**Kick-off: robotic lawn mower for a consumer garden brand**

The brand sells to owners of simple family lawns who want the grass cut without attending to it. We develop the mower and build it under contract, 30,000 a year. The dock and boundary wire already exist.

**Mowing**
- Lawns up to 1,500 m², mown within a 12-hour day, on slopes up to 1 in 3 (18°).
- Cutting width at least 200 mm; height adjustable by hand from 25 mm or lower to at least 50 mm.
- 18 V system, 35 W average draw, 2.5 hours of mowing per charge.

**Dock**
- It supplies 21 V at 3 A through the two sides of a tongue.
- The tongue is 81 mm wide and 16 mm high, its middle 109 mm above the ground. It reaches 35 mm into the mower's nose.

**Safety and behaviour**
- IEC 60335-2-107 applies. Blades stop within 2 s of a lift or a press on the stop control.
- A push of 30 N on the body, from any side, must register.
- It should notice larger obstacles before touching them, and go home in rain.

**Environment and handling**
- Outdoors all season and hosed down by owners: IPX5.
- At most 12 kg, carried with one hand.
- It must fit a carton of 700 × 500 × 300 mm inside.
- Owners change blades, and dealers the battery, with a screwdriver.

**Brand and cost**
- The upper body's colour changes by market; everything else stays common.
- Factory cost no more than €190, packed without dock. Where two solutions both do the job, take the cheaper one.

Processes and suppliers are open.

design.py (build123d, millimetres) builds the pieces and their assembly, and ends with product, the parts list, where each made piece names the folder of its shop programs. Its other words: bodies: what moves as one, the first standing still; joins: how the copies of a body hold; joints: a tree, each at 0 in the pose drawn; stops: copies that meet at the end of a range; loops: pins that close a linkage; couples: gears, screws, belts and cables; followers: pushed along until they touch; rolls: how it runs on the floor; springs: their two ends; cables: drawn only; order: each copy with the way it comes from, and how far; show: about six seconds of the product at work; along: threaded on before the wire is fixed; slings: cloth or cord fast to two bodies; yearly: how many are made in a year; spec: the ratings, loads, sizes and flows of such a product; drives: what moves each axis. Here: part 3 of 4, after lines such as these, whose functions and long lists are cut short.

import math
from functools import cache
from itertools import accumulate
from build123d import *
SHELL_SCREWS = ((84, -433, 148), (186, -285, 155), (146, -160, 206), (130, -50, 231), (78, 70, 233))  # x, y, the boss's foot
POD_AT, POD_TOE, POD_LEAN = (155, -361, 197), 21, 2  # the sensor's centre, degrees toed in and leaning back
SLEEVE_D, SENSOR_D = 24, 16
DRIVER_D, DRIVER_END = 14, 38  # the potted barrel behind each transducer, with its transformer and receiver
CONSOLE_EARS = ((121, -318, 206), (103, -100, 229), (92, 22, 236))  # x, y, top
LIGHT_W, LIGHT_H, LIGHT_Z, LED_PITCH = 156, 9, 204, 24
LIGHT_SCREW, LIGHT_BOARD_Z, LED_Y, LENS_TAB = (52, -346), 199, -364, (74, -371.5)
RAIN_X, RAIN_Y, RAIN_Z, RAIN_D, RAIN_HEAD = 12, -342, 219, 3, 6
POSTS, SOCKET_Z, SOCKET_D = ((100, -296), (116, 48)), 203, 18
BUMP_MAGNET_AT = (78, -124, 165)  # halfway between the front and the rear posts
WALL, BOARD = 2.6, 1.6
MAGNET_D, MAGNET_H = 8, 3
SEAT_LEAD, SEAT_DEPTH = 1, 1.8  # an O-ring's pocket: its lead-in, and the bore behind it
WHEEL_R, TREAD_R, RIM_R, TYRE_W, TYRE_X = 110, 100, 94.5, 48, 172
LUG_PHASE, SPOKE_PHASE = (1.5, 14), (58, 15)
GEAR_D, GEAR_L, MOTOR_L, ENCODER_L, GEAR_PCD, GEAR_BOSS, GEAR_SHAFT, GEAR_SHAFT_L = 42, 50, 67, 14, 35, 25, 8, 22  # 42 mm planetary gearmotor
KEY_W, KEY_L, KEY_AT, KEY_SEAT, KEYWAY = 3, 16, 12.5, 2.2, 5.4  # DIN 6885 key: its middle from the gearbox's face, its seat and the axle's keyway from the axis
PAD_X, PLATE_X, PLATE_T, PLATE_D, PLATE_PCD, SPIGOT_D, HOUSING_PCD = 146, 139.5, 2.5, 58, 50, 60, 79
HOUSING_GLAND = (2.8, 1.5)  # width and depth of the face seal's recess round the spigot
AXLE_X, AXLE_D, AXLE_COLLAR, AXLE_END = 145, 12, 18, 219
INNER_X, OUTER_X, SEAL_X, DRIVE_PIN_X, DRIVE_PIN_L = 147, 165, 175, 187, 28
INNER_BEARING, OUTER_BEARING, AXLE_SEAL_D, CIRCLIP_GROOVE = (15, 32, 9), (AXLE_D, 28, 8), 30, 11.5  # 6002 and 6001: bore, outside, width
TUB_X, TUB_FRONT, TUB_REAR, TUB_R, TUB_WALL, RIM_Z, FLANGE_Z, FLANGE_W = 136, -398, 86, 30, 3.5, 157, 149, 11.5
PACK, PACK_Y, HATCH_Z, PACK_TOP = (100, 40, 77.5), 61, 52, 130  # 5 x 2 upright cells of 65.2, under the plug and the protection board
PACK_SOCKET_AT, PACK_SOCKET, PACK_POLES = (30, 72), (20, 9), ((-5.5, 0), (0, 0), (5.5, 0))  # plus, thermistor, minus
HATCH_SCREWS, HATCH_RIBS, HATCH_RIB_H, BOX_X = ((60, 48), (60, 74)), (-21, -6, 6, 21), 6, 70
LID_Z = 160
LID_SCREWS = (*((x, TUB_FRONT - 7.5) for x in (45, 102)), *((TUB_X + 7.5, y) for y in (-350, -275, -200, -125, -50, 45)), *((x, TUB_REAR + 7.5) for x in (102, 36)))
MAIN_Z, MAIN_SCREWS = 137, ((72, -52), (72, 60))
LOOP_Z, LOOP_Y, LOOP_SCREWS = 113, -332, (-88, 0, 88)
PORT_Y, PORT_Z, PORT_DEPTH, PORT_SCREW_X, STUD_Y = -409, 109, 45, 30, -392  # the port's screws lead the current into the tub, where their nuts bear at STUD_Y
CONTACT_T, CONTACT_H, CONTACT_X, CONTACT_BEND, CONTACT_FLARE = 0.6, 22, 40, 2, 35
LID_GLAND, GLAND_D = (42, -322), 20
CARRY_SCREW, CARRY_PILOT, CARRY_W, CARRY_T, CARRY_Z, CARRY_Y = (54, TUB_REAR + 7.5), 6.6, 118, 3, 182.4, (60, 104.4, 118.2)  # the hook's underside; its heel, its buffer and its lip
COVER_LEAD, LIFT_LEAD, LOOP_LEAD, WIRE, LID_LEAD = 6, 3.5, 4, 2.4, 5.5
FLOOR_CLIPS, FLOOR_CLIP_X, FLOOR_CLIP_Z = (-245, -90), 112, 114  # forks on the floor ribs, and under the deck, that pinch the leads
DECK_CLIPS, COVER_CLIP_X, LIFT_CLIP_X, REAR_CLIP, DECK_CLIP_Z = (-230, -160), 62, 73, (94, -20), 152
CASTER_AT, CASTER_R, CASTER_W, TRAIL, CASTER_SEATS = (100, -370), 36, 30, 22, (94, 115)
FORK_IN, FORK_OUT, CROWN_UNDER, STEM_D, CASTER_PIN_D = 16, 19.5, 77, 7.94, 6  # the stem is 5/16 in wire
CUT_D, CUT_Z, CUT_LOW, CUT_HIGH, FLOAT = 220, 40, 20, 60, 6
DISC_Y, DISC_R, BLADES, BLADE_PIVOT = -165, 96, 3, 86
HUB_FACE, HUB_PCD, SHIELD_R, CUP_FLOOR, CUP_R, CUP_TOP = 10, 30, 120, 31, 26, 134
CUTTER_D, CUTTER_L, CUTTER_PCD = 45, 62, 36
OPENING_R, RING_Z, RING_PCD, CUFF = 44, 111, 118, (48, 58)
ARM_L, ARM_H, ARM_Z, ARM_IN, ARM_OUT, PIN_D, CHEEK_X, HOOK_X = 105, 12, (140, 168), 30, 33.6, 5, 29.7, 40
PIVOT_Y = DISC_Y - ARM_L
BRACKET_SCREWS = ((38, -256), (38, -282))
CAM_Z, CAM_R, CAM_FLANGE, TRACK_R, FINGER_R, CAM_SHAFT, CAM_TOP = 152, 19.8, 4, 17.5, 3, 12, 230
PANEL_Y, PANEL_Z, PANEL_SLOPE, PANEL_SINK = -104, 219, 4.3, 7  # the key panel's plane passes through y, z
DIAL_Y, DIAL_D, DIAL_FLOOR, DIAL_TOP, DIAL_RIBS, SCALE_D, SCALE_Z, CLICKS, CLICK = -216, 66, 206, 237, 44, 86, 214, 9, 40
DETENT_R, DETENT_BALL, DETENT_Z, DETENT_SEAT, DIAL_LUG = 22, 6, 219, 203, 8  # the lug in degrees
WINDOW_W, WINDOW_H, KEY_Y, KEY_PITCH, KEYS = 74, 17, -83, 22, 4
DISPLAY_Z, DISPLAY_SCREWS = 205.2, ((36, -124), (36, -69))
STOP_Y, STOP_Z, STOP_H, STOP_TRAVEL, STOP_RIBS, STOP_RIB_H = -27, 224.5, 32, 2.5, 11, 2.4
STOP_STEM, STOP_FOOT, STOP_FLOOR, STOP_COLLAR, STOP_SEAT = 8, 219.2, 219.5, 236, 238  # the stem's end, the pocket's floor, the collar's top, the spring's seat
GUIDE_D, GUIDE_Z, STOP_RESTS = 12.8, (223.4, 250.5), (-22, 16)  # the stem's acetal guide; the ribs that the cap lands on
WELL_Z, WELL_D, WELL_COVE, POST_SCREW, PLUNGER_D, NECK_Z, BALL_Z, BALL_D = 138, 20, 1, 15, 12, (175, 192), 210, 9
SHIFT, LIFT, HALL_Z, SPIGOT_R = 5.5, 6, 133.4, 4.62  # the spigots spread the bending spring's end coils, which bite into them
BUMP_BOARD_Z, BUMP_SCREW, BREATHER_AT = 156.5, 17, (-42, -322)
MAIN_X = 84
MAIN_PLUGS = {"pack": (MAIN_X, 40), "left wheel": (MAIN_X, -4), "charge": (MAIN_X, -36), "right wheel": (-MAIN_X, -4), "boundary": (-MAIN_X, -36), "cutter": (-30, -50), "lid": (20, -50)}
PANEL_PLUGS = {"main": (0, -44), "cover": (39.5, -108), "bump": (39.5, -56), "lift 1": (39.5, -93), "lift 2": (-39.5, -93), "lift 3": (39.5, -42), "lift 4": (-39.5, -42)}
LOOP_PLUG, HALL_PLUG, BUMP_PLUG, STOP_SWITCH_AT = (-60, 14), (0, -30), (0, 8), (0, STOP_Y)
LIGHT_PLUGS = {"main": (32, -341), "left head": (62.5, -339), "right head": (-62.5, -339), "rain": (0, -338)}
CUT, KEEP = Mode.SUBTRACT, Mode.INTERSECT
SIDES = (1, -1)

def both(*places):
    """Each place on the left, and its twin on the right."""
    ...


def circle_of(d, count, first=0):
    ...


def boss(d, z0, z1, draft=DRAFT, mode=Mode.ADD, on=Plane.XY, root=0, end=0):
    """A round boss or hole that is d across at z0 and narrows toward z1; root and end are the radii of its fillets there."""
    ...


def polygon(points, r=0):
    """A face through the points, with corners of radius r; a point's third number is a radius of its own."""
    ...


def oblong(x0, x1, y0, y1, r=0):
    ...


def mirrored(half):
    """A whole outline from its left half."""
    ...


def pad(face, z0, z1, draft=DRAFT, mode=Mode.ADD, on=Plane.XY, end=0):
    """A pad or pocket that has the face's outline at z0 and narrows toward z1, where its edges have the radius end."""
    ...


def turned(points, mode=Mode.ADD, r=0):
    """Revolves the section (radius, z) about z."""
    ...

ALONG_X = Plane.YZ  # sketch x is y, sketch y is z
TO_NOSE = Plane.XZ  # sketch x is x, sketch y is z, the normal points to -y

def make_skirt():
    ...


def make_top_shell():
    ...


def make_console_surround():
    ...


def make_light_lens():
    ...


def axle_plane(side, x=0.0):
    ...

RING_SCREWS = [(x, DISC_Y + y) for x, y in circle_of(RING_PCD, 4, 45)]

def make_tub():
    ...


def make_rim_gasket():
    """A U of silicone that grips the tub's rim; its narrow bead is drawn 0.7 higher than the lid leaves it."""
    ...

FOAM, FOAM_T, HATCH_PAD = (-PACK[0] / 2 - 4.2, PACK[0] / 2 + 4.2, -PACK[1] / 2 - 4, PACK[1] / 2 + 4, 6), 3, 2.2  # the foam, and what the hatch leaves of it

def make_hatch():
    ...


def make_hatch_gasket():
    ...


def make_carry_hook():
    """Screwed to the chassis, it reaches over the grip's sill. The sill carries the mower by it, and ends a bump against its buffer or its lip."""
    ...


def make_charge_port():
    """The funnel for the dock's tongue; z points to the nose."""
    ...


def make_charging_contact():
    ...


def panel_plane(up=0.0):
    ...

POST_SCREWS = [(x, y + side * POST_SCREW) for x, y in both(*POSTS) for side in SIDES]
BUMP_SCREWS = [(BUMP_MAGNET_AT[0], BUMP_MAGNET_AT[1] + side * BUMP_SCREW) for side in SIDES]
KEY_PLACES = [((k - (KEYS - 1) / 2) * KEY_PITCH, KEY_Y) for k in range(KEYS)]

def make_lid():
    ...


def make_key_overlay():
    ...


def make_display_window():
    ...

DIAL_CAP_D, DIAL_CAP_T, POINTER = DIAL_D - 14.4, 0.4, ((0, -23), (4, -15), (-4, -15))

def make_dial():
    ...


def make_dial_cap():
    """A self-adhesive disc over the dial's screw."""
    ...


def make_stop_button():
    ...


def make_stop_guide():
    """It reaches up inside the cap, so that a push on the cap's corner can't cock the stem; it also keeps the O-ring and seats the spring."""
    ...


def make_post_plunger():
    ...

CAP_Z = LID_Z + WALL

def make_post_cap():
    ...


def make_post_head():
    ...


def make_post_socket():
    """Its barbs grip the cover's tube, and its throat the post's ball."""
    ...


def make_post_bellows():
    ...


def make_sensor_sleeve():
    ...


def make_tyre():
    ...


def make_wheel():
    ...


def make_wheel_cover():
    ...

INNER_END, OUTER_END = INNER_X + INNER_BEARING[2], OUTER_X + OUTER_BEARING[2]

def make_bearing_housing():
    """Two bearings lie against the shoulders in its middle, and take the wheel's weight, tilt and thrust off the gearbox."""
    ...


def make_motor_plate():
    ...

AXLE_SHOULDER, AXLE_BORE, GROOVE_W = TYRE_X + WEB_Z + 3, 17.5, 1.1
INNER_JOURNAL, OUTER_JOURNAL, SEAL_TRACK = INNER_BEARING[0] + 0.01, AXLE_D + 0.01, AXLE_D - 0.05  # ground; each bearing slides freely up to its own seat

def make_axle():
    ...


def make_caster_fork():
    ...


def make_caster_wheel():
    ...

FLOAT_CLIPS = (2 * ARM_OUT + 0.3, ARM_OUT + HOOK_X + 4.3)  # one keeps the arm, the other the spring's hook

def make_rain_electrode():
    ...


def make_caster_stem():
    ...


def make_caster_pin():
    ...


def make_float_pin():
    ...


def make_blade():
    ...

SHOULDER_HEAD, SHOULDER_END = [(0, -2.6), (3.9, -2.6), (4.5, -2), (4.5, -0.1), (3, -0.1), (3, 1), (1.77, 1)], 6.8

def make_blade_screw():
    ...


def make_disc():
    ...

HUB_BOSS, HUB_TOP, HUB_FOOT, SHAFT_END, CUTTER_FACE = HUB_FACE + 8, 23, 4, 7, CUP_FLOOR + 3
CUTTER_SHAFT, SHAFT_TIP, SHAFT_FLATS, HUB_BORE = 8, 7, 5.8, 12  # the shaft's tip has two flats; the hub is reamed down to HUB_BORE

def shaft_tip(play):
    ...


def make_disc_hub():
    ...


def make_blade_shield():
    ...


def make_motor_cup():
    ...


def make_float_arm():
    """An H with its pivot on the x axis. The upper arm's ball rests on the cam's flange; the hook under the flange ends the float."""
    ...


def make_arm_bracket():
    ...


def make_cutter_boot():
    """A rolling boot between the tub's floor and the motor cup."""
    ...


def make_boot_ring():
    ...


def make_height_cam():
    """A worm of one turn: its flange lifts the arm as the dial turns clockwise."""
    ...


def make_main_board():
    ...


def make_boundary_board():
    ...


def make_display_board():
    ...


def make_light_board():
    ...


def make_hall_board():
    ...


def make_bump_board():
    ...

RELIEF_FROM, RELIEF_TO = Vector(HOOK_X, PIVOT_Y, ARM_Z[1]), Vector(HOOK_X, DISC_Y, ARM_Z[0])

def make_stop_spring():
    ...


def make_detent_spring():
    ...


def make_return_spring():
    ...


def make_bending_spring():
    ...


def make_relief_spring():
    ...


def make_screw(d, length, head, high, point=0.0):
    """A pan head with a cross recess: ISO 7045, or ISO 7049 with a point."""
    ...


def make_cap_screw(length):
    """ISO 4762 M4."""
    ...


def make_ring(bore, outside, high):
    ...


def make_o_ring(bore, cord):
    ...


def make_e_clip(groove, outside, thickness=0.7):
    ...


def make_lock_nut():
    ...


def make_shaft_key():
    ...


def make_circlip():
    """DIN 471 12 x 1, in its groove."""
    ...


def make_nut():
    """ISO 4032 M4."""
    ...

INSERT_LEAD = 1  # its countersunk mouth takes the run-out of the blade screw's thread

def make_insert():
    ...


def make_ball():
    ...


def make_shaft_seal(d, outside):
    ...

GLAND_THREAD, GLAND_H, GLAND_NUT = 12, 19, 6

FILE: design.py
def make_gland():
    """M20 x 1.5, in two halves that close round the finished lead; its sealing ring lies on z = 0."""
    r = GLAND_D / 2
    with BuildPart() as gland:
        turned([(0, -GLAND_THREAD), (r - 0.7, -GLAND_THREAD), (r, 0.7 - GLAND_THREAD), (r, 0), (13.5, 0), (13.5, 1), (12, 1), (12, GLAND_H - 1), (11, GLAND_H), (0, GLAND_H)])
        with BuildSketch(Plane.XY.offset(1)):
            RegularPolygon(13.5, 6, major_radius=False)
        extrude(amount=8)
        boss(GLAND_D - 5, -GLAND_THREAD, 5, 0, CUT)
        boss(COVER_LEAD, 5, GLAND_H, 0, CUT)
    return gland.part


def make_gland_nut():
    with BuildPart() as nut:
        with BuildSketch():
            RegularPolygon(13, 6, major_radius=False)
            Circle(GLAND_D / 2, mode=CUT)
        extrude(amount=GLAND_NUT)
    return nut.part


def make_tower_cap():
    with BuildPart() as cap:
        turned([(13.4, 0), (14.8, 0), (14.8, 13.4), (13.4, 14.8), (0, 14.8), (0, 13.4), (12.6, 13.4), (13.4, 12.6)])
    return cap.part


def socket_outline(by):
    return oblong(-PACK_SOCKET[0] / 2 - by, PACK_SOCKET[0] / 2 + by, -PACK_SOCKET[1] / 2 - by, PACK_SOCKET[1] / 2 + by, 1)


def make_pack_socket():
    """Snaps into the shelf from below; the pack's blades slide into its nose."""
    with BuildPart() as socket:
        pad(socket_outline(0), 0, 8, 0)
        pad(socket_outline(1.5), 0, -1.5, 0)
        pad(socket_outline(-1), -1.5, -6.5, 0)
        pad(polygon(mirrored([(PACK_SOCKET[0] / 2 + 0.6, TUB_WALL), (PACK_SOCKET[0] / 2, 7)])), -2, 2, 0, on=TO_NOSE)  # barbs
        with Locations(*PACK_POLES):
            pad(oblong(-1.6, 1.6, -2.4, 2.4), -6.5, 8, 0, CUT)
    return socket.part


def pack_blade():
    return oblong(-0.4, 0.4, -2, 2)


def make_pack_contact():
    with BuildPart() as contact:
        pad(oblong(-1.6, 1.6, -2.4, 2.4), -6.5, 8, 0)
        pad(pack_blade(), -6.5, 0, 0, CUT)
    return contact.part


def make_pin_socket():
    with BuildPart() as socket:
        boss(RAIN_D + 1.2, 0, 4, 0)
        pad(oblong(-1.1, 1.1, 0, 7), 0.9, 3.1, 0)  # the crimp
        boss(RAIN_D - 0.06, 0, 4, 0, CUT)
    return socket.part


OUTLET_Z, OUTLET_R = GEAR_L + MOTOR_L + ENCODER_L / 2, GEAR_D / 2


def make_gearmotor():
    with BuildPart() as unit:
        boss(GEAR_D, 0, -GEAR_L, 0)
        chamfer(unit.edges().filter_by(GeomType.CIRCLE), 0.4)
        boss(GEAR_D - 0.2, -GEAR_L, -GEAR_L - MOTOR_L, 0)
        boss(0.9 * GEAR_D, -GEAR_L - MOTOR_L, -GEAR_L - MOTOR_L - ENCODER_L, 0)  # encoder
        with Locations((0, 0, -OUTLET_Z)):
            boss(8, 0, -OUTLET_R, 0, on=ALONG_X)  # its six-core lead leaves by this grommet
        boss(GEAR_BOSS, 0, 2.5, 0)
        with PolarLocations(GEAR_PCD / 2, 4, 45):
            boss(4, 0, -8, 0, CUT)
        boss(GEAR_SHAFT + 0.2, 2.5, -8, 0, CUT)
    return unit.part


def make_gearmotor_shaft():
    with BuildPart() as shaft:
        boss(GEAR_SHAFT, -8, GEAR_SHAFT_L, 0)
        chamfer(shaft.edges().group_by(Axis.Z)[-1], 0.4)
        with BuildSketch(ALONG_X.offset(KEY_SEAT)), Locations((0, KEY_AT)):
            SlotOverall(KEY_L, KEY_W, rotation=90)
        extrude(amount=KEY_W, mode=CUT)
    return shaft.part


def make_cutter_motor():
    with BuildPart() as motor:
        boss(CUTTER_D, 0, CUTTER_L, 0)
        chamfer(motor.edges().filter_by(GeomType.CIRCLE), 0.8)
        boss(16, 0, -2, 0)
        with PolarLocations(CUTTER_PCD / 2, 6):
            boss(3, 0, 7, 0, CUT)
        boss(8.2, -2, 8, 0, CUT)
        boss(22.2, 8, CUTTER_L - 14, 0, CUT)
        boss(8.2, CUTTER_L - 14, CUTTER_L - 5, 0, CUT)
    return motor.part


def make_cutter_rotor():
    end, shoulder = SHAFT_END - CUTTER_FACE, HUB_BORE + 0.3 - CUTTER_FACE
    with BuildPart() as rotor:
        pad(shaft_tip(0), end, shoulder, 0)
        boss(CUTTER_SHAFT, shoulder, CUTTER_L - 5.2, 0)
        boss(21.6, 8.2, CUTTER_L - 14.2, 0)
        boss(4, end, end + 10, 0, CUT)
    return rotor.part


def make_battery():
    with BuildPart() as pack:
        with BuildSketch():
            RectangleRounded(PACK[0], PACK[1], 6)
        extrude(amount=PACK[2])
        fillet(pack.edges().group_by(Axis.Z)[-1], 2)
        with Locations((PACK_SOCKET_AT[0], PACK_SOCKET_AT[1] - PACK_Y, PACK[2])):  # its plug
            pad(socket_outline(2.2), 0, -2.2, 0, CUT)
            pad(socket_outline(-0.5), 0, -7.2, 0, CUT)
            with Locations(*PACK_POLES):
                pad(pack_blade(), -7.2, -1, 0)
    return pack.part


def make_ultrasonic_head():
    with BuildPart() as head:
        boss(SENSOR_D, -10, 2, 0)
        boss(DRIVER_D, -10, -DRIVER_END, 0)
        chamfer(head.edges().group_by(Axis.Z)[-1] + head.edges().group_by(Axis.Z)[0], 0.5)
    return head.part


LED_DROP = LIGHT_Z - LIGHT_BOARD_Z - BOARD


def make_led():
    with BuildPart() as led:
        boss(5.8, 0, 1, 0)
        boss(5, 1, 8.6, 0)
        fillet(led.edges().group_by(Axis.Z)[-1], 2.4)
        with Locations(*both((1.27, 0))):  # leads, bent down to the board
            pad(oblong(-0.25, 0.25, -0.25, 0.25), -4, 0, 0)
            pad(oblong(-0.25, 0.25, -LED_DROP, 0.25), -4, -3.5, 0)
            pad(oblong(-0.25, 0.25, -LED_DROP, 0.5 - LED_DROP), -8, -3.5, 0)
    return led.part


def make_display():
    with BuildPart() as display:
        pad(oblong(-31, 31, -7, 7), 0, 9.5, 0)
    return display.part


KEY_H = 13.5


def make_key_switch():
    with BuildPart() as key:
        pad(oblong(-3, 3, -3, 3), 0, 3.5, 0)
        boss(3.5, 3.5, KEY_H, 1.5)
    return key.part


SWITCH_H, SWITCH_PIN = 5.3, 2  # the button presses the plunger 1.4, twice what opens the contact


def make_stop_switch():
    with BuildPart() as switch:
        pad(oblong(-4.5, 8.3, -2.9, 2.9), 0, SWITCH_H, 0)
        boss(3.6, SWITCH_H - 4, SWITCH_H, 0, CUT)
    return switch.part


def make_stop_switch_pin():
    with BuildPart() as pin:
        boss(3.4, SWITCH_H - 1.8, SWITCH_H + SWITCH_PIN, 0)
    return pin.part


def make_cable_tie():
    r = CUP_R + 1.6
    with BuildPart() as tie:
        turned([(r, 0), (r + 1.2, 0), (r + 1.2, 4.8), (r, 4.8)])
        pad(oblong(r + 0.6, r + 5, -3, 3), -1, 5.8, 0)
    return tie.part


def make_ring_terminal():
    with BuildPart() as terminal:
        with BuildSketch():
            Circle(4)
            add(oblong(-15, 0, -2, 2))
            Circle(2.15, mode=CUT)
        extrude(amount=0.8)
        pad(oblong(-16, -8.5, -2.3, 2.3), 0, 4, 0)
    return terminal.part


# ---------------------------------------------------------------- places
UP, DOWN = Rot(0, 0, 0), Rot(180, 0, 0)
AXLES = [axle_plane(side).location for side in SIDES]
TURNING = [axle * Rot(0, 0, phase) for axle, phase in zip(AXLES, LUG_PHASE)]
CASTERS = [Pos(p) for p in both(CASTER_AT)]
ACROSS = Rot(0, 90, 0)  # z along +x
SPINDLE = Pos(0, DISC_Y, CUT_Z)
PIVOTS = [SPINDLE * Rot(0, 0, 360 * k / BLADES) * Pos(BLADE_PIVOT, 0, 0) for k in range(BLADES)]
FLOAT_PINS = [Pos(-ARM_OUT, y, z) * ACROSS for y in (PIVOT_Y, DISC_Y) for z in ARM_Z]
POST_PLACES = [Pos(p) for p in both(*POSTS)]
PORT = Pos(0, PORT_Y, PORT_Z) * TO_NOSE.location
CONTACTS = [PORT * Rot(0, 0, turn) * Pos(PORT_SCREW_X, 0, WALL) for turn in (0, 180)]
STUDS = [Pos(x, STUD_Y, PORT_Z) * Rot(-90, 0, 180) for x, _ in both((PORT_SCREW_X, 0))]
SENSORS = [Pos(side * POD_AT[0], *POD_AT[1:]) * Rot(0, 0, -side * POD_TOE) * Rot(90 - POD_LEAN, 0, 0) for side in SIDES]
SENSOR_WAYS = [tuple(Plane(place).z_dir) for place in SENSORS]
HALL_PLACES = [Pos(*p, HALL_Z - BOARD) * Rot(0, 0, turn) for post, turn in zip(POSTS, (180, 0)) for p in both(post)]  # their sockets face the middle
LED_PLACES = [((k - 2.5) * LED_PITCH, LED_Y, LIGHT_Z) for k in range(6)]
RELIEF_WAY = (RELIEF_TO - RELIEF_FROM).normalized()


def at(places, z, turn=UP):
    return [Pos(x, y, z) * turn for x, y in places]


if __name__ == "__main__":
    large, small = make_screw(3.9, 13, 7.4, 3.2, 3), make_screw(2.9, 9.5, 5.5, 2.4, 2.3)
    m4x10, m3x8 = make_screw(4, 10, 8, 3.1), make_screw(3, 8, 5.6, 2.4)
    magnet, clip_4 = make_ring(0, MAGNET_D, MAGNET_H), make_e_clip(4, 9)

    def copies(piece, places):
        return [place * piece for place in places]

    assembly = Compound(children=[
        Pos() * make_tub(),  # Tub-1
        Pos() * make_rim_gasket(),  # Rim gasket-1
        Pos() * make_lid(),  # Lid-1
        *copies(large, at(both(*LID_SCREWS), CAP_Z)),  # Lid screw
        Pos(0, PACK_Y, HATCH_Z + 0.4) * make_battery(),  # Battery-1
        Pos(0, PACK_Y, HATCH_Z - HATCH_PAD) * make_hatch_gasket(),  # Hatch gasket-1
        Pos() * make_hatch(),  # Hatch-1
        *copies(make_screw(2.9, 13, 5.5, 2.4, 2.3), at(both(*HATCH_SCREWS), HATCH_Z - HATCH_PAD - WALL, DOWN)),  # Hatch screw
        Pos(0, 0, MAIN_Z) * make_main_board(),  # Main board-1
        Pos(0, LOOP_Y, LOOP_Z) * make_boundary_board(),  # Boundary board-1
        *copies(small, at(both(*MAIN_SCREWS), MAIN_Z + BOARD) + at([(x, LOOP_Y) for x in LOOP_SCREWS], LOOP_Z + BOARD)),  # Board screw
        PORT * make_charge_port(),  # Charge port-1
        *copies(make_charging_contact(), CONTACTS),  # Charging contact
        *copies(make_ring(4.3, 9, 0.5), [p * Pos(0, 0, CONTACT_T) for p in CONTACTS]),  # Port washer

        *copies(make_cap_screw(30), [p * Pos(0, 0, CONTACT_T + 0.5) for p in CONTACTS]),  # Port screw
        *copies(make_o_ring(3.7, 1.5), [p * Pos(0, 0, -WALL - 1) for p in CONTACTS]),  # Port O-ring
        *copies(make_ring(4.3, 9, 0.8), STUDS),  # Stud washer
        *copies(make_nut(), [p * Pos(0, 0, z) for z in (0.8, 4.8) for p in STUDS]),  # Stud nut
        *copies(make_ring_terminal(), [p * Pos(0, 0, 4) for p in STUDS]),  # Ring terminal
        Pos(*PACK_SOCKET_AT, PACK_TOP) * make_pack_socket(),  # Pack socket-1
        *copies(make_pack_contact(), [Pos(PACK_SOCKET_AT) * p for p in at(PACK_POLES, PACK_TOP)]),  # Pack contact
        Pos(*LID_GLAND, LID_Z) * DOWN * make_gland(),  # Lid gland-1
        Pos(*LID_GLAND, CAP_Z) * make_gland_nut(),  # Gland nut-1
        Pos() * make_carry_hook(),  # Carry hook-1
        *copies(make_screw(3.9, 25, 7.4, 3.2, 3), at(both(CARRY_SCREW), FLANGE_Z, DOWN)),  # Hook screw
        Pos(*BREATHER_AT, CAP_Z) * make_ring(0, 12.7, 0.3),  # Breather-1

        *copies(make_gearmotor(), [p * Pos(0, 0, PLATE_X) * Rot(0, 0, turn) for p, turn in zip(AXLES, (0, 180))]),  # Gearmotor
        *copies(make_gearmotor_shaft(), [p * Pos(0, 0, PLATE_X) for p in TURNING]),  # Gearmotor shaft
        *copies(make_shaft_key(), [p * Pos(KEY_SEAT, 0, PLATE_X + KEY_AT) * ACROSS for p in TURNING]),  # Shaft key
        *copies(make_motor_plate(), [p * Pos(0, 0, PLATE_X) for p in AXLES]),  # Motor plate
        *copies(make_cap_screw(8), [p * Pos(*q, PLATE_X + PLATE_T) for p in AXLES for q in circle_of(GEAR_PCD, 4, 45)]),  # Gearbox screw
        *copies(small, [p * Pos(*q, PLATE_X) * DOWN for p in AXLES for q in circle_of(PLATE_PCD, 4)]),  # Plate screw
        *copies(make_bearing_housing(), AXLES),  # Bearing housing
        *copies(make_o_ring(SPIGOT_D, 2), [p * Pos(0, 0, PAD_X - HOUSING_GLAND[1] / 2) for p in AXLES]),  # Housing O-ring
        *copies(large, [p * Pos(*q, PAD_X + 3) for p in AXLES for q in circle_of(HOUSING_PCD, 4, 45)]),  # Housing screw
        *copies(make_ring(20.6, *INNER_BEARING[1:]), [p * Pos(0, 0, INNER_X) for p in AXLES]),  # Inner bearing
        *copies(make_ring(INNER_BEARING[0], 20.4, INNER_BEARING[2]), [p * Pos(0, 0, INNER_X) for p in AXLES]),  # Inner bearing race
        *copies(make_ring(17.3, *OUTER_BEARING[1:]), [p * Pos(0, 0, OUTER_X) for p in AXLES]),  # Axle bearing
        *copies(make_ring(OUTER_BEARING[0], 17.1, OUTER_BEARING[2]), [p * Pos(0, 0, OUTER_X) for p in AXLES]),  # Axle bearing race
        *copies(make_circlip(), [p * Pos(0, 0, OUTER_END + 0.05) for p in TURNING]),  # Axle circlip
        *copies(make_shaft_seal(SEAL_TRACK, AXLE_SEAL_D), [p * Pos(0, 0, SEAL_X + 7) * DOWN for p in AXLES]),  # Axle seal
        *copies(make_axle(), TURNING),  # Axle
        *copies(make_ring(0, 4, DRIVE_PIN_L), [p * Pos(-DRIVE_PIN_L / 2, 0, DRIVE_PIN_X) * ACROSS for p in TURNING]),  # Drive pin
        *copies(make_wheel(), [p * Pos(0, 0, TYRE_X) for p in TURNING]),  # Wheel
        *copies(make_tyre(), [p * Pos(0, 0, TYRE_X) for p in TURNING]),  # Tyre
        *copies(make_ring(8.4, 21, 4), [p * Pos(0, 0, AXLE_SHOULDER) for p in TURNING]),  # Wheel washer
        *copies(make_lock_nut(), [p * Pos(0, 0, AXLE_SHOULDER + 4) for p in TURNING]),  # Wheel nut
        *copies(make_wheel_cover(), [p * Pos(0, 0, TYRE_X) * Rot(0, 0, phase) for p, phase in zip(AXLES, SPOKE_PHASE)]),  # Wheel cover

        *copies(make_ring(12.7, 22, 7), [p * Pos(0, 0, z) for z in CASTER_SEATS for p in CASTERS]),  # Caster bearing
        *copies(make_ring(8, 12.5, 7), [p * Pos(0, 0, z) for z in CASTER_SEATS for p in CASTERS]),  # Caster bearing race
        *copies(make_ring(8.2, 11, CASTER_SEATS[1] - CASTER_SEATS[0] - 7), [p * Pos(0, 0, CASTER_SEATS[0] + 7) for p in CASTERS]),  # Caster spacer
        *copies(make_caster_fork(), CASTERS),  # Caster fork
        *copies(make_caster_stem(), [p * Pos(0, 0, CROWN_UNDER) for p in CASTERS]),  # Caster stem
        *copies(make_e_clip(7, 14, 0.9), [p * Pos(0, 0, CASTER_SEATS[1] + 7.02) for p in CASTERS]),  # Stem clip
        *copies(make_tower_cap(), [p * Pos(0, 0, CASTER_SEATS[1] - 1) for p in CASTERS]),  # Tower cap
        *copies(make_caster_wheel(), [p * Pos(0, TRAIL, CASTER_R) * ACROSS for p in CASTERS]),  # Caster wheel
        *copies(make_caster_pin(), [p * Pos(-FORK_OUT - 0.05, TRAIL, CASTER_R) * ACROSS for p in CASTERS]),  # Caster pin
        *copies(make_e_clip(5, 11), [p * Pos(FORK_OUT + 0.47, TRAIL, CASTER_R) * ACROSS for p in CASTERS]),  # Caster clip

        Pos(0, DISC_Y, 0) * make_cutter_boot(),  # Cutter boot-1
        Pos(0, DISC_Y, 0) * make_boot_ring(),  # Boot ring-1
        *copies(small, at(RING_SCREWS, RING_Z + WALL)),  # Ring screw
        Pos() * make_arm_bracket(),  # Arm bracket-1
        *copies(small, at(both(*BRACKET_SCREWS), RING_Z + 3)),  # Bracket screw
        *copies(make_float_arm(), [Pos(0, PIVOT_Y, z) for z in ARM_Z]),  # Float arm
        *copies(make_float_pin(), FLOAT_PINS),  # Float pin
        *copies(clip_4, [p * Pos(0, 0, z + 0.02) for z, pins in zip(FLOAT_CLIPS, (FLOAT_PINS, FLOAT_PINS[1:3])) for p in pins]),  # Float clip
        Plane(RELIEF_FROM + RELIEF_WAY * (PIN_D / 2), z_dir=RELIEF_WAY).location * make_relief_spring(),  # Relief spring-1
        SPINDLE * make_motor_cup(),  # Motor cup-1
        SPINDLE * Pos(0, 0, CUFF[0] + 2) * make_cable_tie(),  # Boot tie-1
        *copies(make_o_ring(3, 1), [SPINDLE * p for p in at(circle_of(CUTTER_PCD, 6), CUTTER_FACE - 0.4)]),  # Motor O-ring
        SPINDLE * Pos(0, 0, CUTTER_FACE) * make_cutter_motor(),  # Cutter motor-1
        SPINDLE * Pos(0, 0, CUTTER_FACE) * make_cutter_rotor(),  # Cutter rotor-1
        SPINDLE * Pos(0, 0, CUP_FLOOR - 7) * make_shaft_seal(CUTTER_SHAFT, 22),  # Cutter seal-1
        *copies(m3x8, [SPINDLE * p for p in at(circle_of(CUTTER_PCD, 3), CUP_FLOOR, DOWN)]),  # Motor screw
        SPINDLE * make_blade_shield(),  # Blade shield-1
        *copies(make_screw(3, 12, 5.6, 2.4), [SPINDLE * p for p in at(circle_of(CUTTER_PCD, 3, 60), CUP_FLOOR - WALL, DOWN)]),  # Shield screw
        SPINDLE * make_disc_hub(),  # Disc hub-1
        SPINDLE * make_disc(),  # Disc-1
        *copies(m4x10, [SPINDLE * p for p in at([(0, 0)], HUB_FOOT, DOWN) + at(circle_of(HUB_PCD, 3, 60), HUB_FACE - 3, DOWN)]),  # Disc screw
        *copies(make_insert(), [p * Pos(0, 0, 1) * DOWN for p in PIVOTS]),  # Blade insert
        *copies(make_blade(), PIVOTS),  # Blade
        *copies(make_blade_screw(), PIVOTS),  # Blade screw
        Pos(0, DIAL_Y, 0) * make_height_cam(),  # Height cam-1
        Pos(0, DIAL_Y, DIAL_FLOOR + 8 - SEAT_LEAD - SEAT_DEPTH / 2) * make_o_ring(CAM_SHAFT - 0.3, 1.5),  # Cam O-ring-1
        Pos(0, DIAL_Y, 0) * make_dial(),  # Dial-1
        Pos(0, DIAL_Y, CAM_TOP + WALL) * large,  # Dial screw-1
        Pos(0, DIAL_Y, DIAL_TOP - DIAL_CAP_T) * make_dial_cap(),  # Dial cap-1
        Pos(0, DIAL_Y - DETENT_R, DETENT_SEAT) * make_detent_spring(),  # Detent spring-1
        Pos(0, DIAL_Y - DETENT_R, DETENT_Z) * make_ball(),  # Detent ball-1

        panel_plane().location * make_key_overlay(),  # Key overlay-1
        panel_plane(-1.02).location * make_display_window(),  # Display window-1
        Pos(0, 0, DISPLAY_Z) * make_display_board(),  # Display board-1
        Pos(0, PANEL_Y, DISPLAY_Z + BOARD) * make_display(),  # Display-1
        *copies(make_key_switch(), at(KEY_PLACES, DISPLAY_Z + BOARD)),  # Key switch
        Pos(*STOP_SWITCH_AT, DISPLAY_Z + BOARD) * make_stop_switch(),  # Stop switch-1
        Pos(*STOP_SWITCH_AT, DISPLAY_Z + BOARD) * make_stop_switch_pin(),  # Stop switch pin-1
        *copies(small, at(both(*DISPLAY_SCREWS), DISPLAY_Z, DOWN)),  # Display screw
        Pos(0, STOP_Y, 0) * make_stop_button(),  # Stop button-1
        Pos(0, STOP_Y, GUIDE_Z[0] - 1) * make_o_ring(STOP_STEM - 0.3, 1.5),  # Stop O-ring-1
        Pos(0, STOP_Y, 0) * make_stop_guide(),  # Stop guide-1
        Pos(0, STOP_Y, STOP_SEAT) * make_stop_spring(),  # Stop spring-1
        Pos(0, STOP_Y, STOP_FOOT - 1) * make_ring(4.3, 12, 1),  # Stop washer-1
        Pos(0, STOP_Y, STOP_FOOT - 1) * DOWN * large,  # Stop screw-1

        *copies(make_hall_board(), HALL_PLACES),  # Hall board
        Pos(*BUMP_MAGNET_AT[:2], BUMP_BOARD_Z - BOARD) * make_bump_board(),  # Bump board-1
        *copies(small, at(POST_SCREWS, HALL_Z - BOARD, DOWN) + at(BUMP_SCREWS, BUMP_BOARD_Z - BOARD, DOWN)),  # Hall screw
        *copies(make_post_plunger(), POST_PLACES),  # Post plunger
        *copies(magnet, [*at(both(*POSTS), WELL_Z + 0.2), Pos(BUMP_MAGNET_AT)]),  # Magnet
        *copies(make_return_spring(), [p * Pos(0, 0, WELL_Z + 3) for p in POST_PLACES]),  # Return spring
        *copies(make_o_ring(WELL_D - 0.15, 1.5), [p * Pos(0, 0, CAP_Z - SEAT_LEAD - SEAT_DEPTH / 2) for p in POST_PLACES]),  # Post O-ring
        *copies(make_post_cap(), POST_PLACES),  # Post cap
        *copies(small, at(POST_SCREWS, CAP_Z + WALL)),  # Cap screw
        *copies(make_bending_spring(), [p * Pos(0, 0, NECK_Z[0]) for p in POST_PLACES]),  # Bending spring
        *copies(make_post_head(), POST_PLACES),  # Post head
        *copies(make_post_bellows(), POST_PLACES),  # Post bellows
        *copies(make_post_socket(), POST_PLACES),  # Post socket

        Pos() * make_skirt(),  # Skirt-1
        Pos() * make_top_shell(),  # Top shell-1
        Pos() * make_console_surround(),  # Console surround-1
        *copies(small, [Pos(x, y, z - WALL) * DOWN for x, y, z in both(*SHELL_SCREWS)]),  # Skirt screw
        *copies(small, [Pos(x, y, z - WALL) * DOWN for x, y, z in both(*CONSOLE_EARS)]),  # Surround screw
        Pos() * make_light_lens(),  # Light lens-1
        Pos(0, 0, LIGHT_BOARD_Z) * make_light_board(),  # Light board-1
        *copies(make_led(), [Pos(p) * TO_NOSE.location for p in LED_PLACES]),  # LED
        *copies(small, at(both(LIGHT_SCREW), LIGHT_BOARD_Z, DOWN)),  # Light screw
        *copies(make_rain_electrode(), at(both((RAIN_X, RAIN_Y)), RAIN_Z, DOWN)),  # Rain electrode
        *copies(make_pin_socket(), at(both((RAIN_X, RAIN_Y)), RAIN_Z - 12.4)),  # Pin socket
        *copies(make_sensor_sleeve(), SENSORS),  # Sensor sleeve
        *copies(make_ultrasonic_head(), SENSORS),  # Ultrasonic head
    ])


# ---------------------------------------------------------------- product
def named(piece, *numbers):
    return [f"{piece}-{n}" for n in numbers]


def every(piece, count, first=1):
    return named(piece, *range(first, first + count))


def put(copies, way=None, travel=40, **more):
    return {"put": [copies] if isinstance(copies, str) else copies, **({"from": list(way), "travel": travel} if way else {}), **more}


def made(material, finish, **more):
    return {"material": material, "finish": finish, **more}


def bought(name, finish=None, material=None, grams=None, **more):
    return {"bought": name, **{k: v for k, v in (("finish", finish), ("material", material), ("grams", grams)) if v}, **more}


def tapped(d, pitch, places, z0, z1, male=False):
    return [{"male": male, "d": d, "pitch": pitch, "from": [x, y, z0], "to": [x, y, z1]} for x, y in places]


def joint(name, kind, on, moves, place, axis, span=None, **more):
    return {"name": name, "type": kind, "on": on, "moves": moves, "at": list(place), "axis": list(axis), **({"range": list(span)} if span else {}), **more}


def lead(d, colour, start, *stops, end):
    """A cable through (body, x, y, z); start and end are the ways that it runs there."""
    points = [Vector(s[1:]) for s in stops]
    ways = [start, *(tuple(((b - a).normalized() + (c - b).normalized()).normalized()) for a, b, c in zip(points, points[1:], points[2:])), end]
    return {"d": d, "finish": f"{colour} plastic", "through": [[s[0], list(s[1:]), [round(v, 2) for v in way]] for s, way in zip(stops, ways)]}


def on_frame(*points):
    return [("frame", *p) for p in points]


def plug(name, beside=0.0):
    """Where a lead ends in its plug on the main board; the power plugs are the longer ones."""
    (x, y), deep = MAIN_PLUGS[name], 3 if name == "boundary" else 8
    return ("frame", x - math.copysign(deep, x) * (abs(x) == MAIN_X), y + beside, MAIN_Z + BOARD + 3)


def panel_plug(name):
    """Where a lead ends under the display board."""
    return ("frame", *PANEL_PLUGS[name], DISPLAY_Z - 6)


def clipped(x, ys, z):
    """A straight run through the clips."""
    return on_frame((x, ys[0] - 6, z), (x, ys[0], z), (x, ys[-1], z), (x, ys[-1] + 6, z))


TOP, UNDER, LEFT, RIGHT, FRONT, BACK = (0, 0, 1), (0, 0, -1), (1, 0, 0), (-1, 0, 0), (0, -1, 0), (0, 1, 0)
HANDS = ((1, "left", 1), (2, "right", -1))
GEARMOTOR = "planetary gear motor 42 mm, 24 V, 60 rpm, 5 N m, 100:1, keyed shaft, Hall encoder, lead with plug"
CUTTER_MOTOR = "brushless motor 45 mm, 18 V, 50 W, 3000 rpm, Hall sensors, two 608 bearings"
BLIND_MATE = "blind-mate battery socket, three contacts, 15 A, snap-in"
SEALED_608 = "ball bearing 608-2RS, 8 x 22 x 7"
STOP_SWITCH = "long-stroke switch 12.8 x 5.8, normally closed, 2 mm travel, opens at 0.7, 0.1 A 30 V, gold contacts, surface mount"
GREY, BLACK, WHITE = "#3a3a3c plastic", "#1e1e20 plastic", "#f4f4f2 plastic"
FLOAT_RANGE = [round(math.degrees(math.asin((z - CUT_Z) / ARM_L)), 2) for z in (CUT_LOW, CUT_HIGH + FLOAT)]
POST_NUMBERS, BEND_Z = (1, 2, 3, 4), sum(NECK_Z) / 2
TILT = round(math.degrees(math.asin(SHIFT / (BALL_Z - BEND_Z))))

MADE = {
    "Skirt": made("PP", GREY), "Top shell": made("PP", WHITE), "Console surround": made("ASA", "#303032 plastic"), "Light lens": made("PC", "clear"),
    "Sensor sleeve": made("silicone", "#e6e6e4 rubber"), "Rain electrode": made("stainless steel 304", "stainless steel"),
    "Tub": made("PP-GF30", BLACK), "Lid": made("ASA", "#343436 plastic"), "Rim gasket": made("silicone", "#e0e0dc rubber"), "Hatch": made("ASA", BLACK), "Hatch gasket": made("foam", "black foam"),
    "Carry hook": made("PA6-GF30", BLACK), "Charge port": made("PP", BLACK), "Charging contact": made("phosphor bronze", "nickel"),
    "Key overlay": made("PET", "#2c2c2e plastic"), "Display window": made("PC", "clear"), "Dial": made("ASA", "#2a2a2c plastic"), "Dial cap": made("PET", "#2a2a2c plastic"), "Stop button": made("ASA", "#d8323e plastic"),
    "Stop guide": made("acetal (POM)", "black plastic"),
    "Tyre": made("rubber EPDM", "#2c2c2d rubber"), "Wheel": made("PP-GF30", GREY), "Wheel cover": made("PP", GREY), "Bearing housing": made("PA6-GF30", BLACK),
    "Motor plate": made("steel DC01", "zinc steel"),
    "Axle": made("stainless steel 303", "stainless steel", threads=tapped(8, 1.25, [(0, 0)], AXLE_END, AXLE_SHOULDER + 2, True)),
    "Caster fork": made("PA6-GF30", BLACK), "Caster wheel": made("PP", GREY), "Caster stem": made("stainless steel 304", "stainless steel"), "Caster pin": made("stainless steel 304", "stainless steel"),
    "Cutter boot": made("rubber EPDM", "black rubber"), "Boot ring": made("PP-GF30", BLACK), "Arm bracket": made("PA6-GF30", BLACK), "Float arm": made("PA6-GF30", GREY),
    "Float pin": made("stainless steel 304", "stainless steel"), "Motor cup": made("PP-GF30", GREY), "Blade shield": made("PP-GF30", BLACK), "Disc": made("PA6-GF30", GREY),
    "Disc hub": made("aluminium A380", "aluminium", threads=tapped(4, 0.7, circle_of(HUB_PCD, 3, 60), HUB_FACE, HUB_FACE + 8)),
    "Blade": made("stainless steel 420", "stainless steel"), "Blade screw": made("stainless steel 304", "stainless steel", threads=tapped(4, 0.7, [(0, 0)], SHOULDER_END, 1.8, True)),
    "Height cam": made("acetal (POM)", "white plastic"),
    "Post plunger": made("acetal (POM)", "white plastic"), "Post cap": made("PA6-GF30", BLACK), "Post head": made("acetal (POM)", "white plastic"),
    "Post bellows": made("rubber EPDM", "black rubber"), "Post socket": made("rubber EPDM", "black rubber"),
    **{f"{kind} spring": made("stainless steel 304", "stainless steel") for kind in ("Stop", "Detent", "Return", "Bending", "Relief")},
    **{f"{kind} board": made("FR4", "green") for kind in ("Main", "Boundary", "Display", "Light", "Hall", "Bump")},
}
BOUGHT = {
    **{f"{use} screw": bought("TAPPING 3.9x13") for use in ("Lid", "Housing", "Stop", "Dial")},
    **{f"{use} screw": bought("TAPPING 2.9x9.5") for use in ("Board", "Plate", "Ring", "Bracket", "Cap", "Skirt", "Surround", "Light", "Display", "Hall")},
    "Hatch screw": bought("TAPPING 2.9x13"), "Hook screw": bought("TAPPING 3.9x25"),
    **{name: bought(size, "stainless steel") for name, size in (("Port screw", "ISO4762 M4x30"), ("Port washer", "DIN137 M4"), ("Stud washer", "ISO7089 M4"), ("Stud nut", "ISO4032 M4"))},
    **{f"{use} screw": bought(f"{size} with locking patch") for use, size in (("Gearbox", "ISO4762 M4x8"), ("Motor", "ISO7045 M3x8"), ("Shield", "ISO7045 M3x12"), ("Disc", "ISO7045 M4x10"))},
    "Drive pin": bought("ISO2338 4x28"), "Wheel washer": bought("thick washer DIN 7349, 8.4 x 21 x 4", "zinc steel", "steel", 9), "Wheel nut": bought("ISO7040 M8"),
    "Stop washer": bought("mudguard washer 4.3 x 12 x 1", "stainless steel", "stainless steel", 0.8),
    "Blade insert": bought("heat-set insert M4 x 6 for a 5.6 hole, 6.3 over the knurl, countersunk, self-locking", "brass", "brass", 0.7, threads=tapped(4, 0.7, [(0, 0)], -INSERT_LEAD, -6)),
    "Stem clip": bought("DIN6799 7"), "Caster clip": bought("DIN6799 5", "stainless steel"), "Float clip": bought("DIN6799 4"), "Detent ball": bought("BALL 6"), "Magnet": bought("MAGNET 8x3"),
    "Axle bearing": bought("BEARING 6001"), "Axle bearing race": bought("BEARING 6001"), "Inner bearing": bought("BEARING 6002"), "Inner bearing race": bought("BEARING 6002"),
    "Shaft key": bought("parallel key DIN6885 A 3 x 3 x 16, steel C45", "steel", "steel C45", 1.08), "Axle circlip": bought("shaft circlip DIN 471 12 x 1, groove 11.5 x 1.1", "blackened steel", "spring steel", 0.5),
    "Caster bearing": bought(SEALED_608, "steel", "bearing steel", 9), "Caster bearing race": bought(SEALED_608, "steel", "bearing steel", 3), "Caster spacer": bought("bearing spacer 8.2 x 11 x 14", "aluminium", "aluminium", 1.6),
    "Housing O-ring": bought("ORING 60x2"), "Post O-ring": bought("ORING 20x1.5"), "Cam O-ring": bought("ORING 12x1.5"), "Stop O-ring": bought("ORING 8x1.5"), "Motor O-ring": bought("ORING 3x1"), "Port O-ring": bought("ORING 4x1.5"),
    "Axle seal": bought("rotary shaft seal 12 x 30 x 7, type A, nbr", "black rubber", "rubber", 7), "Cutter seal": bought("rotary shaft seal 8 x 22 x 7, type A, nbr", "black rubber", "rubber", 5),
    "Lid gland": bought("split cable gland M20 x 1.5 for a made-up lead, cable 6 to 7 mm, nylon, IP66", "black plastic", "PA6", 11, threads=tapped(GLAND_D, 1.5, [(0, 0)], 0, -GLAND_THREAD, True)),
    "Gland nut": bought("split locknut M20 x 1.5 for a cable gland, nylon", "black plastic", "PA6", 2, threads=tapped(GLAND_D, 1.5, [(0, 0)], 0, GLAND_NUT)),
    "Tower cap": bought("round end cap, 27 bore x 13, EPDM", "black rubber", "rubber", 3), "Breather": bought("adhesive vent 12.7 mm, membrane on a polyester ring", "white plastic", "PET", 0.1),
    "Pack socket": bought(BLIND_MATE, "black plastic", "PA6", 2), "Pack contact": bought(BLIND_MATE, "tin", "brass", 0.6), "Pin socket": bought("flag receptacle for a 3 mm pin, crimped", "tin", "brass", 0.3),
    "Boot tie": bought("cable tie 4.8 x 200", "white plastic", "PA6", 1), "Ring terminal": bought("ring terminal M4, 1.5 mm2", "tin", "copper", 1),
    "Gearmotor": bought(GEARMOTOR, "grey zinc steel", "steel and zinc", 702, threads=tapped(4, 0.7, circle_of(GEAR_PCD, 4, 45), 0, -8)), "Gearmotor shaft": bought(GEARMOTOR, "steel", "steel C45", 12),
    "Cutter motor": bought(CUTTER_MOTOR, "blackened steel", "steel and copper", 330, threads=tapped(3, 0.5, circle_of(CUTTER_PCD, 6), 0, 7)),
    "Cutter rotor": bought(CUTTER_MOTOR, "steel", "steel", 120, threads=tapped(4, 0.7, [(0, 0)], SHAFT_END - CUTTER_FACE, SHAFT_END - CUTTER_FACE + 10)),
    "Battery": bought("lithium-ion battery pack 5S2P 18650, 18 V 5 Ah, with protection board, thermistor and blade plug", "#2458a8 plastic", "cells in a plastic case", 620),
    "Ultrasonic head": bought("sealed ultrasonic ranging sensor 16 x 40 mm, 40 kHz, 5 V, with potted driver and receiver, trigger and echo lines", "#ececea paint", "aluminium and resin", 12), "LED": bought("white LED 5 mm, 20 mA, leads formed for surface mounting", "white", "epoxy", 0.3),
    "Display": bought("seven-segment LED display, green, four digits with symbols, with TM1637 driver, 3.3 V", "#3f7a48 plastic", "epoxy", 10),
    "Key switch": bought("tactile switch 6 x 6 x 13.5, surface mount, 1.6 N", "black plastic", "PA6", 0.4), "Stop switch": bought(STOP_SWITCH, "black plastic", "PBT", 0.7), "Stop switch pin": bought(STOP_SWITCH, "red plastic", "PBT", 0.1),
}


def drive_steps(n, hand, side):
    out, into = (side, 0, 0), (-side, 0, 0)
    radial = tuple((TURNING[n - 1] * Pos(1, 0, 0)).position - TURNING[n - 1].position)
    return [
        {"group": f"{hand} axle", "steps": [put(f"Axle-{n}"), put([f"Inner bearing-{n}", f"Inner bearing race-{n}"], out, 80)]},
        {"group": f"{hand} housing", "steps": [  # each press bears on the ring that it fits; the axle stands on its collar
            put(f"Bearing housing-{n}"), put(f"@{hand} axle", into, 90), put([f"Axle bearing-{n}", f"Axle bearing race-{n}"], out, 60), put(f"Axle circlip-{n}", out, 60), put(f"Axle seal-{n}", out, 60),
            put(f"Drive pin-{n}", radial, 60), put(f"Housing O-ring-{n}", into)]},
        {"group": f"{hand} drive", "steps": [  # the keyed shaft slides in without force
            put([f"Gearmotor-{n}", f"Gearmotor shaft-{n}"]), put(f"Motor plate-{n}", out), put(every("Gearbox screw", 4, 4 * n - 3), out), put(f"Shaft key-{n}", radial),
            put(f"@{hand} housing", out), put(every("Plate screw", 4, 4 * n - 3), into, 150)]},
        put(f"@{hand} drive", out, 170), put(every("Housing screw", 4, 4 * n - 3), out, 90)]


def caster_steps(n, hand, side):
    return [
        put([f"Caster bearing-{n}", f"Caster bearing race-{n}"], UNDER), put(f"Caster spacer-{n}", TOP, 70), put([f"Caster bearing-{n + 2}", f"Caster bearing race-{n + 2}"], TOP, 70),
        {"group": f"{hand} caster", "steps": [put(f"Caster fork-{n}"), put(f"Caster stem-{n}", UNDER, 100), put(f"Caster wheel-{n}", UNDER, 70), put(f"Caster pin-{n}", RIGHT, 60), put(f"Caster clip-{n}", TOP, 60)]},
        put(f"@{hand} caster", UNDER, 60), put(f"Stem clip-{n}", path=[[-15, 0, 0], [0, 0, 60]]), put(f"Tower cap-{n}", TOP, 60)]


def wheel_steps(n, hand, side):
    out = (side, 0, 0)
    return [{"group": f"{hand} wheel", "steps": [put(f"Wheel-{n}"), put(f"Tyre-{n}", out, 60)]}, put(f"@{hand} wheel", out, 70), put(f"Wheel washer-{n}", out), put(f"Wheel nut-{n}", out), put(f"Wheel cover-{n}", out)]


def arm_steps(n):
    return [put(f"Float arm-{n}", path=[[0, -5.5, 0], [0, 0, 100]] if n == 2 else [[0, 0, 100]]), put(named("Float pin", n, n + 2), path=[[-84, 0, 0], [0, 0, 100]]), put(named("Float clip", n, n + 2), TOP, 100)]


ORDER = [
    put("Tub-1"), put(["Pack socket-1", *every("Pack contact", 3)], UNDER, 100),
    put(every("Port O-ring", 2), FRONT), put("Charge port-1", FRONT), put(every("Charging contact", 2), FRONT, 60), put(every("Port washer", 2), FRONT, 60), put(every("Port screw", 2), FRONT, 90),
    *(put(pair, path=[[0, 12, 0], [0, 0, 70]]) for pair in (every("Stud washer", 2), every("Stud nut", 2), every("Ring terminal", 2), every("Stud nut", 2, 3))),
    *(step for hand in HANDS for step in caster_steps(*hand)),
    *(step for hand in HANDS for step in drive_steps(*hand)),
    put("Cutter boot-1", TOP, 90), put("Boot ring-1", TOP, 70), put(every("Ring screw", 4), TOP, 70),
    put("Arm bracket-1", TOP, 70), put(every("Bracket screw", 4), TOP, 80),
    {"group": "cutter head", "steps": [put("Motor cup-1"), put("Cutter seal-1", UNDER), put(every("Motor O-ring", 6), TOP, 140), put(["Cutter motor-1", "Cutter rotor-1"], TOP, 140), put(every("Motor screw", 3), UNDER)]},
    put("@cutter head", TOP, 190), put("Boot tie-1", in_place="tied"),
    *arm_steps(1), put("Height cam-1", TOP), *arm_steps(2),
    put("Relief spring-1", path=[[14, 0, 0], [0, 0, 100]]), put(named("Float clip", 5, 6), TOP, 100),
    put(["Main board-1", "Boundary board-1"], TOP, 100), put(every("Board screw", 7), TOP, 70),
    {"group": "display", "steps": [put("Display board-1"), put(["Display-1", *every("Key switch", KEYS)], TOP), put(["Stop switch-1", "Stop switch pin-1"], TOP)]},
    *({"group": f"plunger {n}", "steps": [put(f"Post plunger-{n}"), put(f"Magnet-{n}", UNDER)]} for n in POST_NUMBERS),
    {"group": "lid", "steps": [
        put("Lid-1"), put("Lid gland-1", UNDER), put(["Gland nut-1", "Breather-1"], TOP), put("Display window-1", TOP), put("Key overlay-1", TOP),
        put("Stop O-ring-1", TOP), put("Stop guide-1", TOP), put("Stop spring-1", TOP), put("Stop button-1", TOP, 60), put("Stop washer-1", UNDER, 100), put("Stop screw-1", UNDER, 100),
        put("@display", UNDER, 100), put(every("Display screw", 4), UNDER, 100), put([*every("Hall board", 4), "Bump board-1"], UNDER), put(every("Hall screw", 10), UNDER),
        *(put(f"@plunger {n}", TOP, 110) for n in POST_NUMBERS), put(every("Return spring", 4), TOP, 110), put(every("Post O-ring", 4), TOP, 110), put(every("Post cap", 4), TOP, 110), put(every("Cap screw", 8), TOP, 110),
        put(every("Bending spring", 4), TOP, 90), put(every("Post head", 4), TOP, 90), put(every("Post bellows", 4), TOP, 110)]},
    put("Rim gasket-1", TOP, 100), put("@lid", TOP, 120), put(every("Lid screw", 2 * len(LID_SCREWS)), TOP, 120),
    put("Cam O-ring-1", TOP, 60), put("Detent spring-1", TOP, 60), put("Detent ball-1", TOP, 60), put("Dial-1", TOP, 60), put("Dial screw-1", TOP), put("Dial cap-1", TOP),
    put("Blade shield-1", UNDER, 60), put(every("Shield screw", 3), UNDER, 60), put("Disc hub-1", UNDER, 60), put("Disc screw-1", UNDER, 60),
    {"group": "disc", "steps": [put("Disc-1"), put(every("Blade insert", BLADES), UNDER), put(every("Blade", BLADES), UNDER), put(every("Blade screw", BLADES), UNDER)]},
    put("@disc", UNDER, 60), put(every("Disc screw", 3, 2), UNDER, 60),
    put("Battery-1", UNDER, 110), {"group": "hatch", "steps": [put("Hatch-1"), put("Hatch gasket-1", TOP)]}, put("@hatch", UNDER), put(every("Hatch screw", 4), UNDER),
    *(step for hand in HANDS for step in wheel_steps(*hand)),
    {"group": "light", "steps": [put("Light board-1"), put(every("LED", 6), TOP)]},
    {"group": "surround", "steps": [
        put("Console surround-1"), put("Light lens-1", FRONT), put(every("Rain electrode", 2), TOP, 60), put(every("Pin socket", 2), UNDER, 60), put("@light", UNDER, 60), put(every("Light screw", 2), UNDER, 60),
        put("Magnet-5", UNDER), put(named("Post socket", 1, 2), UNDER, 60)]},
    {"group": "cover", "steps": [
        put("Top shell-1"), *(step for n in (1, 2) for step in (put(f"Sensor sleeve-{n}", SENSOR_WAYS[n - 1], 120), put(f"Ultrasonic head-{n}", SENSOR_WAYS[n - 1], 120))),
        put("@surround", UNDER, 150), put(every("Surround screw", 6), UNDER, 130), put("Skirt-1", UNDER, 150), put(every("Skirt screw", 10), UNDER, 200), put(named("Post socket", 3, 4), UNDER, 180)]},
    put("@cover", TOP, 230), put("Carry hook-1", path=[[0, 0, 19], [0, 80, 0]]), put(every("Hook screw", 2), UNDER, 120),
]

# Rails: pack 18 V (21 V full), 10 A fuse; drive rail, the same behind the stop transistor, 8 A at the most; 5 V 1.5 A from a step-down converter; 3.3 V 0.5 A.
# Power key: it latches the converter on, and a long press lets go. Off, nothing hangs on the pack, and the drive rail is dead.
# Dock 21 V 3 A: contacts, port screws, charging lead, diode, shunt, charge transistor, fuse, pack. The controller reads the dock's voltage, the current and the thermistor, and ends the charge.
# Pack: plus, minus and thermistor through its socket, a wire each.  Power plugs bear 10 A.
# Wheel motors (2.8 A, limited to 3.5): one 6 A H-bridge each on the drive rail; motor and encoder (3.3 V) share a six-core lead.
# Cutter motor (2.8 A, tripped at 5.3): a three-phase gate driver with six transistors on the drive rail; phases and Hall sensors (5 V) share an eight-core lead.
# Stop switch: normally closed, read by the controller. Opening it clears a latch, which brakes all three motors and drops the drive rail without the controller; only the start key sets it again.
# Boundary coils' amplifier (3.3 V): its own lead.  The display board gathers the lid's leads into one: four lift sensors and the three-axis bump sensor (3.3 V),
# and the cover lead (5 V), which reaches lights, ultrasonic heads and rain electrodes by the light board.
CABLES = [
    *(lead(WIRE, colour, TOP, *on_frame((PACK_SOCKET_AT[0] + x, PACK_SOCKET_AT[1], PACK_TOP + 8), (44 + x, 72 - 3 * k, 151 - 2 * k), (84, 71 - 3 * k, 149), (99 - 3 * k, 56, 143)), plug("pack", 4 * k), end=RIGHT)
      for k, (x, _), colour in zip((-1, 0, 1), PACK_POLES, ("red", "yellow", "black"))),
    *(lead(5, "red", FRONT, *on_frame((side * (PLATE_X - OUTLET_Z), -OUTLET_R, WHEEL_R), (side * 31, -36, 112), (side * 96, -33, 118), (side * 112, -21, 137)), plug(f"{hand} wheel"), end=(-side, 0, 0)) for _, hand, side in HANDS),
    lead(5.5, "black", TOP, ("carrier", 0, DISC_Y + 10, CUT_Z + CUTTER_FACE + CUTTER_L), ("carrier", 0, DISC_Y + 26, 153), ("carrier", -3, DISC_Y + 46, 149), ("frame", -20, -88, 178), ("frame", -29, -58, 170), plug("cutter"), end=UNDER),

    lead(LID_LEAD, "light grey", TOP, plug("lid"), *on_frame((23, -43, 159), *((x, y - 24, 166 + 2 * k) for k, (x, y) in enumerate((circle_of(52, 6) * 2)[:10])), (-15, -41, 185)), panel_plug("main"), end=TOP),  # coiled, to lay the lid aside
    lead(LOOP_LEAD, "light grey", BACK, *on_frame((LOOP_PLUG[0], LOOP_Y + LOOP_PLUG[1] - 3, LOOP_Z + BOARD + 3), (-68, -296, 118), (-102, -270, 116)), *clipped(-FLOOR_CLIP_X, FLOOR_CLIPS, FLOOR_CLIP_Z),
         *on_frame((-112, -64, 121), (-105, -43, 137)), plug("boundary"), end=LEFT),
    *(lead(WIRE, colour, LEFT, *on_frame((side * PORT_SCREW_X + 16, STUD_Y + 6, PORT_Z), (48 + 12 * side, -379 - 2 * side, 112), (70 + 1.5 * side, -360, 124), (78 + 1.5 * side, -332, 131), (85 + 1.5 * side, -302, 125), (103 + 1.5 * side, -271, 116)),
           *clipped(FLOOR_CLIP_X + side * WIRE / 2, FLOOR_CLIPS, FLOOR_CLIP_Z), *on_frame((112 + 1.5 * side, -64, 121), (105 + side, -43 + side, 137)), plug("charge", 2 * side), end=RIGHT) for side, colour in ((1, "black"), (-1, "red"))),
    *(lead(LIFT_LEAD, "light grey", BACK, *on_frame((side * POSTS[0][0], POSTS[0][1] - HALL_PLUG[1] - 3, HALL_Z + 2.5), (side * 88, -252, 142)), *clipped(side * LIFT_CLIP_X, DECK_CLIPS, DECK_CLIP_Z),
           *on_frame((side * 60, -132, 152), (side * 47, -107, 161), (side * 41, -96, 181)), panel_plug(f"lift {n}"), end=TOP) for n, _, side in HANDS),
    *(lead(LIFT_LEAD, "light grey", FRONT, *on_frame((side * POSTS[1][0], POSTS[1][1] + HALL_PLUG[1] + 3, HALL_Z + 2.5), (side * 116, 2, 139), (side * 112, -13, 148), *((side * (REAR_CLIP[0] + x), REAR_CLIP[1], DECK_CLIP_Z) for x in (6, 0, -6)),
           (side * 62, -27, 153), (side * 46, -36, 164), (side * 40, -41, 183)), panel_plug(f"lift {n + 2}"), end=TOP) for n, _, side in HANDS),
    lead(LIFT_LEAD, "light grey", UNDER, *on_frame((BUMP_MAGNET_AT[0], BUMP_MAGNET_AT[1] + BUMP_PLUG[1], BUMP_BOARD_Z - BOARD - 6), (75, -110, 136), (63, -94, 136), (52, -78, 152), (42, -62, 178)), panel_plug("bump"), end=TOP),
    lead(COVER_LEAD, "black", UNDER, ("cover", *LIGHT_PLUGS["main"], LIGHT_BOARD_Z - 6), *on_frame(
        (22, -346, 174), (-4, -349, 168), (-34, -351, 167), (-52, -370, 167), (-32, -388, 167), (20, -387, 167), (42, -371, 171), (46, -355, 183), (45, -340, 190), (43, -327, 185),  # slack to lift the cover off
        *((*LID_GLAND, z) for z in (173, 165, 148, 140)), (44, -316, 126), (50, -303, 120), (57, -284, 126), (61, -258, 144)), *clipped(COVER_CLIP_X, DECK_CLIPS, DECK_CLIP_Z),
        *on_frame((54, -138, 153), (45, -122, 164), (41, -111, 183)), panel_plug("cover"), end=TOP),
    *(lead(2.5, "black", tuple(-v for v in SENSOR_WAYS[n - 1]), ("cover", *tuple((SENSORS[n - 1] * Pos(0, 0, -DRIVER_END)).position)), ("cover", side * 167, -316, 187), ("cover", side * 154, -317, 176), ("cover", side * 128, -330, 176), ("cover", side * 80, -338, 176),
           ("cover", *LIGHT_PLUGS[f"{hand} head"], LIGHT_BOARD_Z - 6), end=TOP) for n, hand, side in HANDS),
    *(lead(1.2, "red", (0, 1, 0), ("cover", side * RAIN_X, RAIN_Y + 7, RAIN_Z - 10.4), ("cover", side * 11, -329, 203), ("cover", side * 9, -330, 191), ("cover", side * 3, -336, 188),
           ("cover", side, LIGHT_PLUGS["rain"][1], LIGHT_BOARD_Z - 6), end=TOP) for side in SIDES),
]

product = {
    "name": "Robotic lawn mower",
    "yearly": 30000,
    "pieces": {**{name: {"folder": name.lower().replace(" ", "_"), **piece} for name, piece in MADE.items()}, **BOUGHT},
